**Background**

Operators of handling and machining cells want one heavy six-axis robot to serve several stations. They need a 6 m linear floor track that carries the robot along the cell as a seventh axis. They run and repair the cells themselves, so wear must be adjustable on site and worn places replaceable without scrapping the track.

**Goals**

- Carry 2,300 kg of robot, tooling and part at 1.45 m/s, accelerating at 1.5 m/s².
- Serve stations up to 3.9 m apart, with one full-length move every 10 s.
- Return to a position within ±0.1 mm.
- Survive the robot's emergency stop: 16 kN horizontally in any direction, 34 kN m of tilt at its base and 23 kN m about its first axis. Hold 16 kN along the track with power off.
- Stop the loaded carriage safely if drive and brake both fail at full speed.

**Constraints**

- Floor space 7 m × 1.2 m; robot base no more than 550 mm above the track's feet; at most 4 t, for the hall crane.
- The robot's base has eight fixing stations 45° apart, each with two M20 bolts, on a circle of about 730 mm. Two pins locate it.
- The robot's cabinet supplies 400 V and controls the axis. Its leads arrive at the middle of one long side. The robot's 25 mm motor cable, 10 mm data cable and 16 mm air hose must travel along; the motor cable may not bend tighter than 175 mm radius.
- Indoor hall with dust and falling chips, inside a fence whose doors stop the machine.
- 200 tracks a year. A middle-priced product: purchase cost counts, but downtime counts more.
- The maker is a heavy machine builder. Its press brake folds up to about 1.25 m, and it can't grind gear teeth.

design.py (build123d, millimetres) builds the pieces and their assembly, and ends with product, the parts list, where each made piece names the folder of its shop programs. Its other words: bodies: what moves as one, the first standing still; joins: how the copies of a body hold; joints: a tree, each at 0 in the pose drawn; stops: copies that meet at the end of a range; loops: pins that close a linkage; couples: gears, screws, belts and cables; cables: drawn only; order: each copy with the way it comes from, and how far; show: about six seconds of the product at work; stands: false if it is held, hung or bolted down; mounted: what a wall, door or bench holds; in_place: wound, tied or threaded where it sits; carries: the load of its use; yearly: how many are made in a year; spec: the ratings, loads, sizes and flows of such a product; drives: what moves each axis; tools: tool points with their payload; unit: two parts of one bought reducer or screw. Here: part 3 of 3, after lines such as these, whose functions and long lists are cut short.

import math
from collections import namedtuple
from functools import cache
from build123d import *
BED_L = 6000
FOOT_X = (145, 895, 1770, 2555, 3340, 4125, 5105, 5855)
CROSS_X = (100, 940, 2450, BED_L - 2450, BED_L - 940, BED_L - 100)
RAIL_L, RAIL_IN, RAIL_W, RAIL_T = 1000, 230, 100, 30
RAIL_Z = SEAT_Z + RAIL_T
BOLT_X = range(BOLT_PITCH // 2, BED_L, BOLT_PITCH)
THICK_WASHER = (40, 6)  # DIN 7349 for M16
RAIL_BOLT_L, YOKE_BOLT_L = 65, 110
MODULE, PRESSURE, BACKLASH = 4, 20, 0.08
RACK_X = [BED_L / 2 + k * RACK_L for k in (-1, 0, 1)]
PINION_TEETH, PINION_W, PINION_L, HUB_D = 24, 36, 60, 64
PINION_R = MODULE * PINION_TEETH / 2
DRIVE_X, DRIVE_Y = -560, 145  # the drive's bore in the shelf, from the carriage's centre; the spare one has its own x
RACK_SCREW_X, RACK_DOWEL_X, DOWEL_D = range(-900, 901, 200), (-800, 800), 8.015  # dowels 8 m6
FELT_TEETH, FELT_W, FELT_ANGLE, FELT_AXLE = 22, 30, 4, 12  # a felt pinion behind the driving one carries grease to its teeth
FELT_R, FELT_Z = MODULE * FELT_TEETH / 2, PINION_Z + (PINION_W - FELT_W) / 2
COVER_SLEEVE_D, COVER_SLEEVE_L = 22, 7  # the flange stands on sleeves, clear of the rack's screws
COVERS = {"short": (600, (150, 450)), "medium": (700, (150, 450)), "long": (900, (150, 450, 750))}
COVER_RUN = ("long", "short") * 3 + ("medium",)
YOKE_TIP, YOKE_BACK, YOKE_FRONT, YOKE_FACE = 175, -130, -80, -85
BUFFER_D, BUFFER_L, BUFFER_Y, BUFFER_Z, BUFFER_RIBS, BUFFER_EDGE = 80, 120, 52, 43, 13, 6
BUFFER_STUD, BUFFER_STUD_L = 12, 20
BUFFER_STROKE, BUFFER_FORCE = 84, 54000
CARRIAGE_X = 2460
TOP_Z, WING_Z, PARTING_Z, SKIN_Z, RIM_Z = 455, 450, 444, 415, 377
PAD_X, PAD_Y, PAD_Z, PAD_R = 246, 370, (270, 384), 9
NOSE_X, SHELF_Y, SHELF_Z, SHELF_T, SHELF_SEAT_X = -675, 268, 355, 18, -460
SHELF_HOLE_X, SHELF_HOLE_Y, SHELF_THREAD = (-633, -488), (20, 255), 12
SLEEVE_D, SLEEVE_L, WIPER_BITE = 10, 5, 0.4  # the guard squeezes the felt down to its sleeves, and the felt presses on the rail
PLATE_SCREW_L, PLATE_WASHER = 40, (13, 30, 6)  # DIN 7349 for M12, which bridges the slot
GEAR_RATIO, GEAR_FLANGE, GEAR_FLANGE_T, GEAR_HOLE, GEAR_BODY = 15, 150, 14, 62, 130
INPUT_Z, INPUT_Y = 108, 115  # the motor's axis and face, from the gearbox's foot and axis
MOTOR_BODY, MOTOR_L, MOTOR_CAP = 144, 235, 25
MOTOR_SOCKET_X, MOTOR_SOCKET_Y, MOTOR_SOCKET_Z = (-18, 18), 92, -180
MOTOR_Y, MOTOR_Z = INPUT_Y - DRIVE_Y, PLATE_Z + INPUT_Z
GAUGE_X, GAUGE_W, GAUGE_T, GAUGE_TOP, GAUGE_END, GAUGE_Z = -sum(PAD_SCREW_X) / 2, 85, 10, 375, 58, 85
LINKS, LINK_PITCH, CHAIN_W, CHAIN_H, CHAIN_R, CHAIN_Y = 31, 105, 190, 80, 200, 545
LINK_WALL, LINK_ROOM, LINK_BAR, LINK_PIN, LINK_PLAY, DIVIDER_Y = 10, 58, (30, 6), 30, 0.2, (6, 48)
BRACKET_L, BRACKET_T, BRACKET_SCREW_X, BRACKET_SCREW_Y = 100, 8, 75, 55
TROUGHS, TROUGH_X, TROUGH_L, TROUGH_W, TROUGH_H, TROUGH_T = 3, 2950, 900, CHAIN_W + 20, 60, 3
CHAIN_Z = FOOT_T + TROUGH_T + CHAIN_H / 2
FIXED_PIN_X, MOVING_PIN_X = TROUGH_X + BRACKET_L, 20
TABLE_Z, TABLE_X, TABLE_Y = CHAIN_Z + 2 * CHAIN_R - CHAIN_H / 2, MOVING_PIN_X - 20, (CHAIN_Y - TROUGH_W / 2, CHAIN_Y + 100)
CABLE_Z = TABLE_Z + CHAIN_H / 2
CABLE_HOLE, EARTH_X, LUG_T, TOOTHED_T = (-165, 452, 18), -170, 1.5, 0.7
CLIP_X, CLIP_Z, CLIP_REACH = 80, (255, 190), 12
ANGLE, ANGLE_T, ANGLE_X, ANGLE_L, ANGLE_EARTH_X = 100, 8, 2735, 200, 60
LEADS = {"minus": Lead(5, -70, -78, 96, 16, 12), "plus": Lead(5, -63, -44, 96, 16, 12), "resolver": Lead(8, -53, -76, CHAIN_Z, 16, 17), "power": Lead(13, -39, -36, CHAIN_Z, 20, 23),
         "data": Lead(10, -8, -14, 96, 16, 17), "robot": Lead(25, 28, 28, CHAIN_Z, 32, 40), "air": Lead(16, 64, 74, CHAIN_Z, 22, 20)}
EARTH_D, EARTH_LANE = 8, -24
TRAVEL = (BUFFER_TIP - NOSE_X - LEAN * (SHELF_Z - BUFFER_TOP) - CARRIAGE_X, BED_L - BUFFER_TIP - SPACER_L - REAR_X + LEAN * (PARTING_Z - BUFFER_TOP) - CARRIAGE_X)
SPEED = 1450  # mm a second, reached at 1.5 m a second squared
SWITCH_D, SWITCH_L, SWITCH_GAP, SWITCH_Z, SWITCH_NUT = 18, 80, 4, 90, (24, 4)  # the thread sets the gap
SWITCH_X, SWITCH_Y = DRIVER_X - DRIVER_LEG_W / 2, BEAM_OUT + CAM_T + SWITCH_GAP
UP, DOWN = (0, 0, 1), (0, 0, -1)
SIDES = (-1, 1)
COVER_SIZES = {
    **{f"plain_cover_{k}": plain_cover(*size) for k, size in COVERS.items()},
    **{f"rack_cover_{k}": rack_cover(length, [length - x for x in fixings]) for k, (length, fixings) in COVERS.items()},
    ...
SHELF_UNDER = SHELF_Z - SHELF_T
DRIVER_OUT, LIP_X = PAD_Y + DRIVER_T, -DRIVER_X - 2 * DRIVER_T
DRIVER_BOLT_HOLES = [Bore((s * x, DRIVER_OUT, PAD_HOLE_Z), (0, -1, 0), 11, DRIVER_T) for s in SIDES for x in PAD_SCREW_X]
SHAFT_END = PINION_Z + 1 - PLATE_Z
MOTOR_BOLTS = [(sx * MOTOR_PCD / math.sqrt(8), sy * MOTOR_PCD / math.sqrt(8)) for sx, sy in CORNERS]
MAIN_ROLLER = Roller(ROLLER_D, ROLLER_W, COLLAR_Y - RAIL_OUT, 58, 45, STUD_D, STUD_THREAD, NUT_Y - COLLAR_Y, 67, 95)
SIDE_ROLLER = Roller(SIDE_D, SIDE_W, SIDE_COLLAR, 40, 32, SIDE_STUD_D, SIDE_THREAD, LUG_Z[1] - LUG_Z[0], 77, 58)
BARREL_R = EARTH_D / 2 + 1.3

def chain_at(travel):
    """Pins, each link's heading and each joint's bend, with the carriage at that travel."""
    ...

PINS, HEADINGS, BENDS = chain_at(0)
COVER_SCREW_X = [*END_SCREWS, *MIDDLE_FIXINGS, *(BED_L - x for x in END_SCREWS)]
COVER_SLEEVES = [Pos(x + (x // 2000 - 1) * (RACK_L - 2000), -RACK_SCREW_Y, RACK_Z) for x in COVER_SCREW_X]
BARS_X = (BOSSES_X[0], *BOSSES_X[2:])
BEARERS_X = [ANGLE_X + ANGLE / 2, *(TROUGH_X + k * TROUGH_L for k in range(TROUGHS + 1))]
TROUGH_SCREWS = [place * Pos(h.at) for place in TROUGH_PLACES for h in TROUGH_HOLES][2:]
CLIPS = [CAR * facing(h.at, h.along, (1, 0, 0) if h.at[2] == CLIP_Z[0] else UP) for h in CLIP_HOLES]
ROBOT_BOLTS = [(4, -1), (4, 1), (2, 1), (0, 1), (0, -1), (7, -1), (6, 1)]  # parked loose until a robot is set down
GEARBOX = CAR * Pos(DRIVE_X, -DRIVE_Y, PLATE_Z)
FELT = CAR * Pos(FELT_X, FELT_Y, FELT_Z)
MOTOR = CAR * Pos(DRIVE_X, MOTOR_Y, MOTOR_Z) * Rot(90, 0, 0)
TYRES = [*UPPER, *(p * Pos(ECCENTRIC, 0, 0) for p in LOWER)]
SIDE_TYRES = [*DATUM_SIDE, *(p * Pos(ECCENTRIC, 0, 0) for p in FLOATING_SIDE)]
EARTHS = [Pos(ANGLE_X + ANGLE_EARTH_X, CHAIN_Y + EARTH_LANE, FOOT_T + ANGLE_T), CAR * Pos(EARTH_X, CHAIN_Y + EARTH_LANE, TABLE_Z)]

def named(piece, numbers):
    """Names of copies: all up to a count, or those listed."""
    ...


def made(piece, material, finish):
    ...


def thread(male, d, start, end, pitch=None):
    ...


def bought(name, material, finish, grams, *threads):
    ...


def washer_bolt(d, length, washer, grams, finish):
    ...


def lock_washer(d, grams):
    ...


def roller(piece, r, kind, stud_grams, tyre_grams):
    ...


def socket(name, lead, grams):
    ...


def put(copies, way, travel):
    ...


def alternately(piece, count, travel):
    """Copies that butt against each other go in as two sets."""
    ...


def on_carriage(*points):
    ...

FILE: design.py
AHEAD, BACK, FAR, NEAR = (1, 0, 0), (-1, 0, 0), (0, 1, 0), (0, -1, 0)
GREY, ORANGE, BLACK = "#63665c paint", "#f26b12 paint", "black paint"
MOTOR_NAME = "AC servo motor 400 V 5.2 kW, 11 Nm at 4500 rpm, 36 Nm peak, with resolver, thermistor and 24 V holding brake of 52 to 65 Nm"
GEARBOX_NAME = f"hypoid right-angle gearbox {GEAR_RATIO}:1, 500 Nm peak, 1250 Nm emergency stop, splined shaft, sealed and oil filled"
CHAIN_NAME = f"energy chain {CHAIN_W} x {CHAIN_H}, inside {CHAIN_W - 4 * LINK_WALL} x {LINK_ROOM}, pitch {LINK_PITCH}, R {CHAIN_R}, self-supporting over 3 m with 5 kg a metre"
FELT_NAME = f"felt lubricating pinion, module {MODULE}, {FELT_TEETH} teeth, on a hollow M{FELT_AXLE} axle"
PLUG_THREAD = thread(False, 23, (0, 0, 10), (0, 0, 0), 1)
MOTOR_TORQUE, GEAR_EFFICIENCY, PAYLOAD = (11, 36), 0.92, 2300
FEED = 180 / math.pi / PINION_R  # degrees of the pinion for each mm of travel
RATED, PEAK = (round(torque * GEAR_RATIO * GEAR_EFFICIENCY / PINION_R * 1000) for torque in MOTOR_TORQUE)
WELDMENT = ["Foot", "Side beam", "Cross member", "End strip", "Short panel", "Long panel", "Middle panel", "Rail seat", "Rack shoulder", "Rail stop", "Tray boss", "Switch cam", "Trough bearer", "Socket angle"]
PANELS = [*named("Short panel", 2), *named("Long panel", 2), "Middle panel-1"]
UNDER_PANELS = [*named("Short panel", (3, 4)), *named("Long panel", (3, 4)), "Middle panel-2"]
FEET, RAILS = len(FOOT_X), BED_L // RAIL_L
ROLLERS = [(kind, n, place, r) for kind, places, r in (("Load", TYRES[:4], MAIN_ROLLER), ("Hold-down", TYRES[4:], MAIN_ROLLER), ("Datum", SIDE_TYRES[:2], SIDE_ROLLER), ("Floating", SIDE_TYRES[2:], SIDE_ROLLER))
           for n, place in enumerate(places, 1)]
COVER_COUNTS = {"left": 1, **{size: COVER_RUN.count(size) for size in COVERS}, "right": 1}

PLUG_Z, COMB_X, CLIP_Y = MOTOR_Z + MOTOR_SOCKET_Y, MOVING_PIN_X - BRACKET_L, DRIVER_OUT + 4


def through_chain(d, lane, finish, start, *end):
    """From the bed through the chain to the carriage."""
    y = CHAIN_Y + lane
    bed = [["bed", list(at), list(AHEAD)] for at in (*start, (TROUGH_X, y, CHAIN_Z))]
    links = [[f"link {n}", [(a[0] + b[0]) / 2, y, (a[2] + b[2]) / 2], [b[0] - a[0], 0, b[2] - a[2]]] for n, (a, b) in enumerate(zip(PINS, PINS[1:]), 1)]
    return {"d": d, "finish": finish, "through": [*bed, *links, *on_carriage(((COMB_X, y, CABLE_Z), BACK), *end)]}


def cable(name, finish, *end):
    lead = LEADS[name]
    return through_chain(lead.d, lead.lane, finish, [(ANGLE_X + x, CHAIN_Y + lead.y, lead.z) for x in (15, 45)], *end)


def robot_lead(name, finish):
    return cable(name, finish, *(((LIP_X + x, CHAIN_Y + LEADS[name].y, CABLE_Z), BACK) for x in (45, 15)))


def motor_cable(name, finish, socket_x):
    """Past the lip, over the rail's cover and into its plug."""
    x, y, r = DRIVE_X + socket_x, CHAIN_Y + LEADS[name].lane, 170
    return cable(name, finish, ((LIP_X - 20, y, CABLE_Z), BACK), ((x + r, y, PLUG_Z - 50), (-1, 0, 0.4)), ((x, y - r, PLUG_Z), NEAR), ((x, MOTOR_Y - MOTOR_SOCKET_Z + 30, PLUG_Z), NEAR))


def switch_cable(name, side, *across):
    """Down through the table's grommet and along the driver's leg."""
    x, y, leg, rear = CABLE_HOLE[0] + 3 * side, CABLE_HOLE[1], side * SWITCH_X, SWITCH_Y + SWITCH_L
    return cable(name, "black rubber", ((x + 40, y + 8 - 4 * side, CABLE_Z), (-1, -0.4, 0)), ((x, y, TABLE_Z + 4), DOWN), ((x, y, TABLE_Z - 15), DOWN), *across,
                 *(((leg, CLIP_Y, CLIP_Z[1] + z), DOWN) for z in (10, -10)), ((leg, rear + 26, SWITCH_Z + 22), DOWN), ((leg, rear + 4, SWITCH_Z), NEAR), ((leg, rear, SWITCH_Z), NEAR))


# The chain hangs from both its brackets, and one pin closes it. Its upper run spans 2.5 m at most, with 2 kg of leads a metre.
# It is long enough for both buffers' whole stroke, and bends the thickest lead at 8 diameters.
CHAIN_BODIES, CLOSING_PIN = ["bed", *(f"link {n}" for n in range(1, LINKS + 1)), "carriage"], 24
CHAIN_HINGES = [*range(CLOSING_PIN), *range(LINKS, CLOSING_PIN, -1)]
FULL_BEND = math.degrees(2 * math.asin(LINK_PITCH / 2 / CHAIN_R)) + 1


def chain_hinge(k):
    way = 1 if k < CLOSING_PIN else -1
    on, moves = CHAIN_BODIES[k:k + 2][::way]
    return {"name": f"chain {k}", "type": "hinge", "on": on, "moves": moves, "at": list(PINS[k]), "axis": [0, -way, 0], "range": [-BENDS[k], FULL_BEND - BENDS[k]], "limp": True}


def stroke(start, end, seconds):
    """The carriage runs from one place to another, and the chain rolls with it."""
    count = round(2 * abs(end - start) / LINK_PITCH)
    places = [start + (end - start) * k / count for k in range(1, count + 1)]
    return [{"move": {"travel": at, **{f"chain {k}": bends[k] - BENDS[k] for k in CHAIN_HINGES}}, "seconds": round(seconds / count, 3), "steady": True}
            for at in places for bends in [chain_at(at)[2]]]


product = {
    "name": "Robot floor track, 6 m",
    "yearly": 200,
    "pieces": {
        **{name: piece for kind in WELDMENT for name, piece in made(kind, "mild steel S235", BLACK if kind == "Foot" else GREY).items()},
        **made("Rail", "alloy steel 42CrMo4", "steel"),
        **made("Rack", "steel C45", "blackened steel"),
        **{name: piece for size in COVER_SIZES for name, piece in made(size.replace("_", " ").capitalize(), "structural steel S355", GREY).items()},
        **made("Tray", "steel DC01", GREY),
        **made("Tray bar", "mild steel S235", "steel"),
        **made("Trough", "steel DC01", GREY),
        **made("Buffer spacer", "mild steel S235", GREY),
        **made("Zero block", "mild steel S235", "blackened steel"),
        **made("Yoke", "ductile iron", GREY),
        **made("Carriage", "ductile iron", ORANGE),
        **made("Round pin", "alloy steel 42CrMo4", "blackened steel"),
        **made("Sword pin", "alloy steel 42CrMo4", "blackened steel"),
        **made("Wiper", "felt", "dark grey felt"),
        **made("Right guard", "mild steel S235", ORANGE),
        **made("Left guard", "mild steel S235", ORANGE),
        **made("Gauge plate", "mild steel S235", BLACK),
        **made("Drive plate", "mild steel S235", "blackened steel"),
        **made("Jack block", "mild steel S235", "blackened steel"),
        **made("Chain driver", "mild steel S235", ORANGE),
        **made("Pinion", "case-hardening steel 16MnCr5", "steel"),
        **made("End washer", "mild steel S235", "blackened steel"),
        "Levelling screw": {"bought": "ISO4017 M20x55"},  # the other feet get theirs on site, with the anchors
        "Rail bolt": washer_bolt(16, RAIL_BOLT_L, THICK_WASHER, 180, "blackened steel"),
        "Yoke bolt": washer_bolt(16, YOKE_BOLT_L, THICK_WASHER, 245, "blackened steel"),
        "Cover screw": washer_bolt(8, 25, (22, 2), 20, "zinc steel"),
        "Gauge plate screw": washer_bolt(10, 30, (24, 2), 35, "zinc steel"),
        # Tightened to 145 Nm, with plate and shelf degreased: their friction holds the backlash against the brake.
        "Drive plate screw": {"bought": f"ISO4762 M{SHELF_THREAD}x{PLATE_SCREW_L} 12.9", "finish": "blackened steel"},
        "Drive plate washer": bought(f"hardened thick washer DIN 7349, {' x '.join(map(str, PLATE_WASHER))}", "steel C45", "blackened steel", 27),
        "Rack screw": {"bought": "ISO4017 M10x55"},
        "Rack dowel": bought("dowel pin ISO 8735 8 m6 x 60, with M5 extraction thread", "bearing steel 100Cr6", "steel", 22),
        "Bar screw": {"bought": "ISO10642 M6x16"},
        "Tray screw": {"bought": "ISO7380 M6x10"},
        "Trough screw": {"bought": "ISO7380 M6x12"},
        "Spacer stud": {"bought": f"ROD M{BUFFER_STUD}x{2 * BUFFER_STUD_L}"},
        "Zero screw": {"bought": "ISO4762 M8x30"},
        "Earth screw": {"bought": "ISO4762 M6x8"},
        "Robot bolt": {"bought": "ISO4017 M20x100"},
        "Roller washer": lock_washer(24, 35),
        "Roller nut": {"bought": "ISO4032 M24x1.5"},
        "Side washer": lock_washer(24, 35),
        "Pinion washer": lock_washer(12, 3),
        "Side nut": {"bought": "ISO4032 M24x1.5"},
        "Guard screw": {"bought": "ISO4762 M6x20"},
        "Clip screw": {"bought": "ISO4762 M5x10"},
        "Gearbox screw": {"bought": "ISO4762 M10x25"},
        "Motor screw": {"bought": "ISO4762 M10x25"},
        "Pinion screw": {"bought": "ISO4017 M12x35"},
        "Jack block screw": {"bought": f"ISO4762 M{SHELF_THREAD}x35"},
        "Jack screw": {"bought": "ISO4017 M8x50"},
        "Jack nut": {"bought": "ISO4032 M8"},
        "Driver screw": {"bought": "ISO4762 M10x25"},
        "Bracket screw": {"bought": "ISO4762 M6x20"},
        "Felt axle": bought(FELT_NAME, "free-cutting steel 11SMnPb30", "zinc steel", 140, thread(True, FELT_AXLE, (0, 0, SHELF_UNDER - FELT_Z), (0, 0, SHELF_Z - FELT_Z)),
                            thread(False, 8, (0, 0, SHELF_Z - FELT_Z), (0, 0, SHELF_Z - FELT_Z - 10), 1)),
        "Felt pinion": bought(FELT_NAME, "felt", "dark grey felt", 80),
        "Lubricator": bought("automatic grease lubricator 60 cm3, with M8 x 1 stem", "PA6", "white plastic", 150, thread(True, 8, (0, 0, 0), (0, 0, -8), 1)),
        "Buffer": bought(f"ribbed buffer {BUFFER_D} x {BUFFER_L} of dense cellular polyurethane, 2.2 kJ at {BUFFER_STROKE} mm and {BUFFER_FORCE // 1000} kN, with M{BUFFER_STUD} stud",
                         "rubber", "#70726c rubber", 600, thread(True, BUFFER_STUD, (0, 0, 0), (0, 0, -BUFFER_STUD_L))),
        **roller("Load", MAIN_ROLLER, "centric", 780, 1400),
        **roller("Hold-down", MAIN_ROLLER, "eccentric", 780, 1400),
        **roller("Datum", SIDE_ROLLER, "centric", 540, 460),
        **roller("Floating", SIDE_ROLLER, "eccentric", 540, 460),
        "Gauge": bought("zeroing gauge cartridge M12 x 1", "stainless steel 303", "steel", 60, thread(True, 12, (0, 0, 0), (0, 0, -GAUGE_T - 6), 1)),
        "Overtravel switch": bought("inductive safety switch M18 x 1, 24 V 0.2 A, 8 mm sensing range, two outputs, normally closed, with cable", "brass C360", "nickel", 90,
                                    thread(True, SWITCH_D, (0, 0, 2), (0, 0, SWITCH_L - 8), 1)),
        "Switch nut": bought("lock nut M18 x 1", "brass C360", "nickel", 8, thread(False, SWITCH_D, (0, 0, 0), (0, 0, SWITCH_NUT[1]), 1)),
        "Cover sleeve": bought(f"spacer sleeve 8.4 x {COVER_SLEEVE_D} x {COVER_SLEEVE_L}", "free-cutting steel 11SMnPb30", "zinc steel", 18),
        "Guard sleeve": bought(f"spacer sleeve 6.4 x {SLEEVE_D} x {SLEEVE_L}", "free-cutting steel 11SMnPb30", "zinc steel", 2),
        "Cable bush": bought(f"rubber grommet for an {CABLE_HOLE[2]} mm hole, 12 mm bore", "rubber", "black rubber", 4),
        "Cable clip": bought("P-clip for 5 mm cable", "PA6", "black plastic", 1),
        "Gearbox case": bought(GEARBOX_NAME, "aluminium A356", "black paint", 12000, *(thread(False, 10, (x, INPUT_Y, INPUT_Z + z), (x, INPUT_Y - 15, INPUT_Z + z)) for x, z in MOTOR_BOLTS)),
        "Gearbox output": bought(GEARBOX_NAME, "case-hardening steel 16MnCr5", "steel", 4400, thread(False, 12, (0, 0, SHAFT_END), (0, 0, SHAFT_END + 28))),
        "Gearbox input": bought(GEARBOX_NAME, "case-hardening steel 16MnCr5", "steel", 620),
        "Motor stator": bought(MOTOR_NAME, "aluminium A356", "black paint", 15500, *(thread(True, 23, (x, MOTOR_SOCKET_Y, MOTOR_SOCKET_Z), (x, MOTOR_SOCKET_Y, MOTOR_SOCKET_Z + 12), 1) for x in MOTOR_SOCKET_X)),
        "Motor rotor": bought(MOTOR_NAME, "steel C45", "steel", 7500),
        "Power plug": bought("keyed M23 power plug, 6 poles, 630 V 30 A", "brass C360", "nickel", 120, PLUG_THREAD),
        "Resolver plug": bought("keyed M23 signal plug, 12 poles", "brass C360", "nickel", 110, PLUG_THREAD),
        "Power socket": socket("keyed M23 power socket, 6 poles, 630 V 30 A", "power", 70),
        "Resolver socket": socket("keyed M17 signal socket, 12 poles", "resolver", 45),
        "Switch socket": socket("keyed M12 sensor socket, 4 poles", "plus", 35),
        "Robot socket": socket("keyed M40 motor socket, 26 poles, 630 V 30 A", "robot", 220),
        "Data socket": socket("keyed M17 signal socket, 17 poles", "data", 45),
        "Air coupling": socket("bulkhead coupling for a 16 mm air hose, 10 bar", "air", 70),
        "Earth lug": bought("ring terminal M6 for 16 mm2 earth wire", "copper", "tin", 6),
        "Earth lock washer": bought("serrated lock washer DIN 6798 A 6.4", "spring steel", "zinc steel", 0.35),
        "Fixed bracket": bought(f"{CHAIN_NAME}, end bracket with pins", "PA6-GF30", "black plastic", 600),
        "Moving bracket": bought(f"{CHAIN_NAME}, end bracket with bores", "PA6-GF30", "black plastic", 550),
        "Chain link": bought(f"{CHAIN_NAME}, snap-open link", "PA6-GF30", "black plastic", 460),
    },
    "bodies": {
        "bed": named("Side beam", 2),
        "carriage": [
            *(f"{piece}-1" for piece in ("Carriage", "Round pin", "Sword pin", "Gauge plate", "Gauge", "Drive plate", "Gearbox case", "Jack block", "Jack block screw", "Jack screw", "Jack nut",
                                         "Motor stator", "Power plug", "Resolver plug", "Chain driver", "Moving bracket", "Cable bush", "Felt axle", "Lubricator")),
            *(f"{piece}-2" for piece in ("Earth lug", "Earth lock washer", "Earth screw", "Robot socket", "Data socket", "Air coupling")),
            *(copy for piece in ("Right guard", "Left guard", "Gauge plate screw", "Overtravel switch", "Switch nut") for copy in named(piece, 2)),
            *(copy for piece in ("Side washer", "Side nut", "Wiper", "Cable clip", "Clip screw", "Driver screw", "Drive plate washer", "Drive plate screw", "Gearbox screw", "Motor screw")
              for copy in named(piece, 4)),
            *(copy for piece in ("Roller washer", "Roller nut", "Guard sleeve", "Guard screw") for copy in named(piece, 8)),
            *(f"{kind} roller stud-{n}" for kind, n, _, _ in ROLLERS), *named("Robot bolt", len(ROBOT_BOLTS)), *named("Bracket screw", (3, 4))],
        "pinion": ["Gearbox output-1", "Pinion-1", "End washer-1", "Pinion washer-1", "Pinion screw-1"],
        "felt pinion": ["Felt pinion-1"],
        "rotor": ["Motor rotor-1", "Gearbox input-1"],
        **{f"{kind.lower()} roller {n}": [f"{kind} roller-{n}"] for kind, n, _, _ in ROLLERS},
        **{f"link {n}": [f"Chain link-{n}"] for n in range(1, LINKS + 1)},
    },
    "joins": [
        *([foot, f"Side beam-{1 + k // FEET}", "weld"] for k, foot in enumerate(named("Foot", 2 * FEET))),
        *([piece, beam, "weld"] for piece in [*named("Cross member", len(CROSS_X)), *PANELS, *UNDER_PANELS] for beam in named("Side beam", 2)),
        *([strip, member, "weld"] for strip, member in zip(named("End strip", 2), named("Cross member", (1, len(CROSS_X))))),
        *([seat, beam, "weld"] for seat, beam in zip(named("Rail seat", 2), named("Side beam", 2))),
        ["Rack shoulder-1", "Rail seat-1", "weld"],
        ["Rail stop-1", "Rail seat-2", "weld"],
        *([boss, panel, "weld"] for boss, panel in zip(named("Tray boss", 8), ["Short panel-1"] * 2 + ["Long panel-1"] * 4 + ["Middle panel-1"] * 2)),
        *([piece, "Side beam-2", "weld"] for piece in [*named("Switch cam", 2), *named("Trough bearer", len(BEARERS_X))]),
        ["Socket angle-1", "Trough bearer-1", "weld"],
        *([pin, "Rack shoulder-1", "press"] for pin in named("Rack dowel", 6)),
        ["Round pin-1", "Carriage-1", "press"],
        ["Sword pin-1", "Carriage-1", "press"],
        ["Cable bush-1", "Chain driver-1", "snap"],
    ],
    "joints": [
        {"name": "travel", "type": "slide", "on": "bed", "moves": "carriage", "at": [CARRIAGE_X, 0, RAIL_Z], "axis": list(AHEAD), "range": [round(end, 2) for end in TRAVEL]},
        {"name": "pinion", "type": "hinge", "on": "carriage", "moves": "pinion", "at": list(GEARBOX.position), "axis": list(UP)},
        {"name": "felt pinion", "type": "hinge", "on": "carriage", "moves": "felt pinion", "at": list(FELT.position), "axis": list(UP)},
        {"name": "rotor", "type": "hinge", "on": "carriage", "moves": "rotor", "at": list(MOTOR.position), "axis": list(FAR)},
        *({"name": f"{kind.lower()} roller {n}", "type": "hinge", "on": "carriage", "moves": f"{kind.lower()} roller {n}", "at": list((place * Pos(0, 0, -r.collar - r.width / 2)).position),
           "axis": list(FAR if r is MAIN_ROLLER else UP)} for kind, n, place, r in ROLLERS),
        *(chain_hinge(k) for k in CHAIN_HINGES),
    ],
    "stops": [{"joint": "travel", "at": round(end, 2), "between": ["Carriage-1", buffer]} for end, buffer in zip(TRAVEL, ("Buffer-1", "Buffer-3"))],
    "loops": [{"between": CHAIN_BODIES[CLOSING_PIN:CLOSING_PIN + 2], "at": list(PINS[CLOSING_PIN]), "axis": list(FAR)}],
    "couples": [
        {"follows": "pinion", "drive": "travel", "ratio": -FEED, "between": ["Pinion-1", "Rack-1"]},
        {"follows": "felt pinion", "drive": "pinion", "ratio": -PINION_TEETH / FELT_TEETH, "between": ["Felt pinion-1", "Pinion-1"]},
        {"follows": "rotor", "drive": "pinion", "ratio": GEAR_RATIO, "between": ["Gearbox input-1", "Gearbox output-1"], "unit": True},
        *({"follows": f"{kind.lower()} roller {n}", "drive": "travel", "friction": True,
           "between": [f"{kind} roller-{n}", f"Rail-{1 + int(place.position.X // RAIL_L) + RAILS * (place.position.Y > 0)}"]} for kind, n, place, _ in ROLLERS),
    ],
    "drives": [{"joint": "travel", "by": ["Motor stator-1", "Motor rotor-1"], "rated": RATED, "peak": PEAK, "speed": SPEED, "brake": True}],
    "tools": [{"on": "Carriage-1", "at": [CARRIAGE_X, 0, TOP_Z], "payload_kg": PAYLOAD}],
    "carries": [{"on": ["Carriage-1"], "newtons": round(PAYLOAD * 9.81)}],
    # The servo amplifier, the 24 V supply and the two-channel stop circuit are in the robot's cabinet; its cables plug into the socket angle.
    # The track works inside the robot's fence, whose doors are in that circuit; carriage and pinion have no guard of their own.
    # 400 V three-phase from the amplifier (16 A fuses, current limit), 11 A rated and 30 A peak: the motor, by the orange cable (4 x 2.5 + 2 x 1 mm2, screened).
    # 24 V, 1.3 A from the amplifier's brake output: the brake, by the pair in the orange cable. The stop button drops both.
    # 7 V, 10 kHz from the amplifier's feedback input: resolver and thermistor, by the green cable (4 screened pairs).
    # 24 V, 0.2 A from two safe inputs: the two overtravel switches, each by a black cable (4 x 0.34 mm2); an open one cuts the drive and drops the brake. They carry no motor current.
    # The robot's motors and brakes (400 V, 30 A peak a motor), its data line and its air (10 bar) pass from the angle to the sockets on the driver, where its own leads plug in.
    # Earth: the yellow-green 16 mm2 wire bonds the carriage to the bed; each end has a screw and a lock washer of its own, on bare metal.
    "cables": [
        motor_cable("power", "orange rubber", MOTOR_SOCKET_X[0]),
        motor_cable("resolver", "green rubber", MOTOR_SOCKET_X[1]),
        switch_cable("plus", -1, ((-SWITCH_X, CLIP_Y + 15, PAD_Z[0] + 30), (0, -0.4, -1))),
        switch_cable("minus", 1, ((CABLE_HOLE[0] + 10, CLIP_Y + 15, PAD_Z[0] + 30), (0.2, -0.4, -1)), *(((s * CLIP_X + x, CLIP_Y, CLIP_Z[0] - CLIP_REACH), AHEAD) for s in SIDES for x in (-20, 20)),
                     ((SWITCH_X - 40, CLIP_Y, CLIP_Z[0] - CLIP_REACH), AHEAD)),
        robot_lead("robot", "black rubber"),
        robot_lead("data", "#6b3fa0 rubber"),
        robot_lead("air", "#1f74c4 rubber"),
        through_chain(EARTH_D, EARTH_LANE, "#b5c92b rubber", [(EARTHS[0] * Pos(x, 0, BARREL_R)).position for x in (15, 30)],
                      *(((EARTH_X + x, CHAIN_Y + EARTH_LANE, TABLE_Z + BARREL_R), BACK) for x in (28, 15))),
    ],
    "order": [
        put([*named("Foot", 2 * FEET), *named("Trough bearer", len(BEARERS_X))], UP, 20),
        put(named("Side beam", 2), UP, 20),
        put(named("Cross member", len(CROSS_X)), UP, 220),
        put(UNDER_PANELS, UP, 220),
        put([*named("End strip", 2), *PANELS], UP, 30),
        put(named("Switch cam", 2), FAR, 20),
        put(named("Rail seat", 2), UP, 30),
        put(["Rack shoulder-1", "Rail stop-1", *named("Tray boss", 8), "Socket angle-1", "Levelling screw-1"], UP, 60),
        *(put(named("Rail", [n + RAILS * side for side in (0, 1) for n in range(first, RAILS + 1, 2)]), UP, 40) for first in (1, 2)),
        *(put(named(f"Plain cover {size}", count), UP, 140) for size, count in COVER_COUNTS.items()),
        put(named("Rail bolt", 2 * (len(BOLT_X) - 4)), UP, RAIL_BOLT_L + 5),
        *alternately("Rack", len(RACK_X), 50),
        put(named("Rack screw", len(RACK_X) * len(RACK_SCREW_X)), UP, 70),
        put(named("Rack dowel", len(RACK_X) * len(RACK_DOWEL_X)), UP, 70),
        put(named("Cover sleeve", len(COVER_SLEEVES)), UP, 20),
        *(put(named(f"Rack cover {size}", count), UP, 100) for size, count in COVER_COUNTS.items()),
        put(named("Cover screw", len(COVER_SCREW_X)), UP, 30),
        put(named("Tray", 2), UP, 200),
        put(named("Tray bar", len(BARS_X)), UP, 200),
        put([*named("Bar screw", 2 * len(BARS_X)), *named("Tray screw", 2)], UP, 20),
        put(named("Trough", TROUGHS), UP, 20),
        put(named("Trough screw", len(TROUGH_SCREWS)), UP, 20),
        put("Zero block-1", NEAR, 30),
        put(named("Zero screw", 2), NEAR, 40),
        put([*(f"{piece}-1" for piece in ("Power socket", "Resolver socket", "Robot socket", "Data socket", "Air coupling")), *named("Switch socket", 2)], BACK, 40),

        *(put(f"Earth {piece}-1", UP, 20) for piece in ("lug", "lock washer", "screw")),
        put("Fixed bracket-1", UP, 70),
        put(named("Bracket screw", 2), UP, 40),
        {"group": "carriage", "steps": [
            put("Carriage-1", UP, 20),
            *(put([f"{kind} roller stud-{n}", f"{kind} roller-{n}"], DOWN if r is SIDE_ROLLER else FAR if place.position.Y < 0 else NEAR, r.length + 12) for kind, n, place, r in ROLLERS),
            *(put(named(piece, range(first, 9, 2)), way, 45) for piece in ("Roller washer", "Roller nut") for first, way in ((1, NEAR), (2, FAR))),
            put(named("Side washer", 4), UP, 38),
            put(named("Side nut", 4), UP, 35),
            put(named("Wiper", (1, 2)), BACK, 20),
            put(named("Wiper", (3, 4)), AHEAD, 20),
            put(named("Guard sleeve", (1, 2, 3, 4)), BACK, 20),
            put(named("Guard sleeve", (5, 6, 7, 8)), AHEAD, 20),
            put(["Right guard-1", "Left guard-1"], AHEAD, 90),
            put(["Right guard-2", "Left guard-2"], BACK, 90),
            put(named("Guard screw", (1, 2, 3, 4)), BACK, 30),
            put(named("Guard screw", (5, 6, 7, 8)), AHEAD, 30),
            put(["Felt axle-1", "Felt pinion-1"], DOWN, 100),
            put("Gauge plate-1", NEAR, 30),
            put([*named("Gauge plate screw", 2), "Gauge-1"], NEAR, 80),
            put(["Round pin-1", "Sword pin-1", *named("Robot bolt", len(ROBOT_BOLTS))], UP, 40),
        ]},
        put("@carriage", AHEAD, BED_L - CARRIAGE_X - NOSE_X + 20),
        {"group": "buffer stop 1", "steps": [put("Yoke-1", UP, 20), put(named("Buffer", (1, 2)), AHEAD, 25)]},
        {"group": "buffer stop 2", "steps": [put("Yoke-2", UP, 20), put(named("Spacer stud", 2), BACK, 25), put(named("Buffer spacer", 2), BACK, 25), put(named("Buffer", (3, 4)), BACK, 25)]},
        put("@buffer stop 1", UP, 150),
        put("@buffer stop 2", UP, 150),
        put(named("Yoke bolt", 8), UP, YOKE_BOLT_L + 5),
        {"group": "drive", "steps": [
            put(["Gearbox case-1", "Gearbox output-1", "Gearbox input-1"], UP, 20),
            put("Drive plate-1", DOWN, 120),
            put(named("Gearbox screw", 4), UP, 30),
            put("Pinion-1", DOWN, PINION_L + 10),
            put("End washer-1", DOWN, 10),
            put("Pinion washer-1", DOWN, 10),
            put("Pinion screw-1", DOWN, 40),
        ]},
        {"put": ["@drive"], "path": [[0, 14, 0], [0, 0, 220]]},
        put(named("Drive plate washer", (1, 3)), FAR, 20),
        put(named("Drive plate washer", (2, 4)), UP, 20),
        put(named("Drive plate screw", 4), UP, PLATE_SCREW_L + 5),
        put("Jack block-1", UP, 30),
        put("Jack block screw-1", UP, 40),
        {"group": "jack", "steps": [put("Jack screw-1", FAR, 20), put("Jack nut-1", NEAR, 45)]},
        put("@jack", FAR, 50),
        put("Lubricator-1", UP, 120),
        {"group": "driver", "steps": [
            put("Chain driver-1", UP, 20),
            put(named("Overtravel switch", 2), FAR, 70),
            put([*named("Switch nut", 2), *named("Cable clip", len(CLIPS))], FAR, 25),
            put(named("Clip screw", len(CLIPS)), FAR, 20),
            put(["Robot socket-2", "Data socket-2", "Air coupling-2"], BACK, 40),
            put(["Cable bush-1", "Moving bracket-1"], UP, 30),
            *(put(f"Earth {piece}-2", UP, 20) for piece in ("lug", "lock washer", "screw")),
            put(named("Bracket screw", (3, 4)), UP, 40),
        ]},
        put("@driver", FAR, 100),
        put(named("Driver screw", len(DRIVER_BOLT_HOLES)), FAR, 30),
        put(["Motor stator-1", "Motor rotor-1"], FAR, 70),
        put(named("Motor screw", 4), FAR, MOTOR_L + MOTOR_CAP + 20),
        put(["Power plug-1", "Resolver plug-1"], FAR, 20),
        *({"put": named("Chain link", range(first, LINKS + 1, 2)), "in_place": "opened"} for first in (1, 2)),
    ],
    "show": [*stroke(0, 2780, 2), *stroke(2780, -1560, 3.1), *stroke(-1560, 0, 1.1)],
    "stands": False,
    "mounted": named("Foot", 2 * FEET),
    "spec": {
        "size": [BED_L - 2 * YOKE_BACK, None, None],
        "grams": 3_460_000,
        "volts": 400,
        "watts": 5200,
        # An unbraked run into the buffers, and the robot's emergency stop: 16 kN across the bed, 34 kN m of tilt about the robot face and 23 kN m about the first axis
        "loads": [{"on": "Yoke-1", "newtons": 2 * BUFFER_FORCE, "way": list(BACK), "at": [YOKE_FACE, 0, RAIL_Z + BUFFER_Z]},
                  {"on": "Carriage-1", "newtons": 16000, "way": list(FAR), "at": [CARRIAGE_X, 0, TOP_Z + 2125]},
                  {"on": "Carriage-1", "newtons": 16000, "way": list(FAR), "at": [CARRIAGE_X + 1440, 0, TOP_Z]}],
        # Speeding up takes the motor's peak torque, not its continuous one.
        "work": [{"drive": "rotor", "by": "motor", "out": "travel", "travel": round(TRAVEL[1] - TRAVEL[0]), "newtons": 5600, "rated": 1000 * MOTOR_TORQUE[1]}],
    },
}
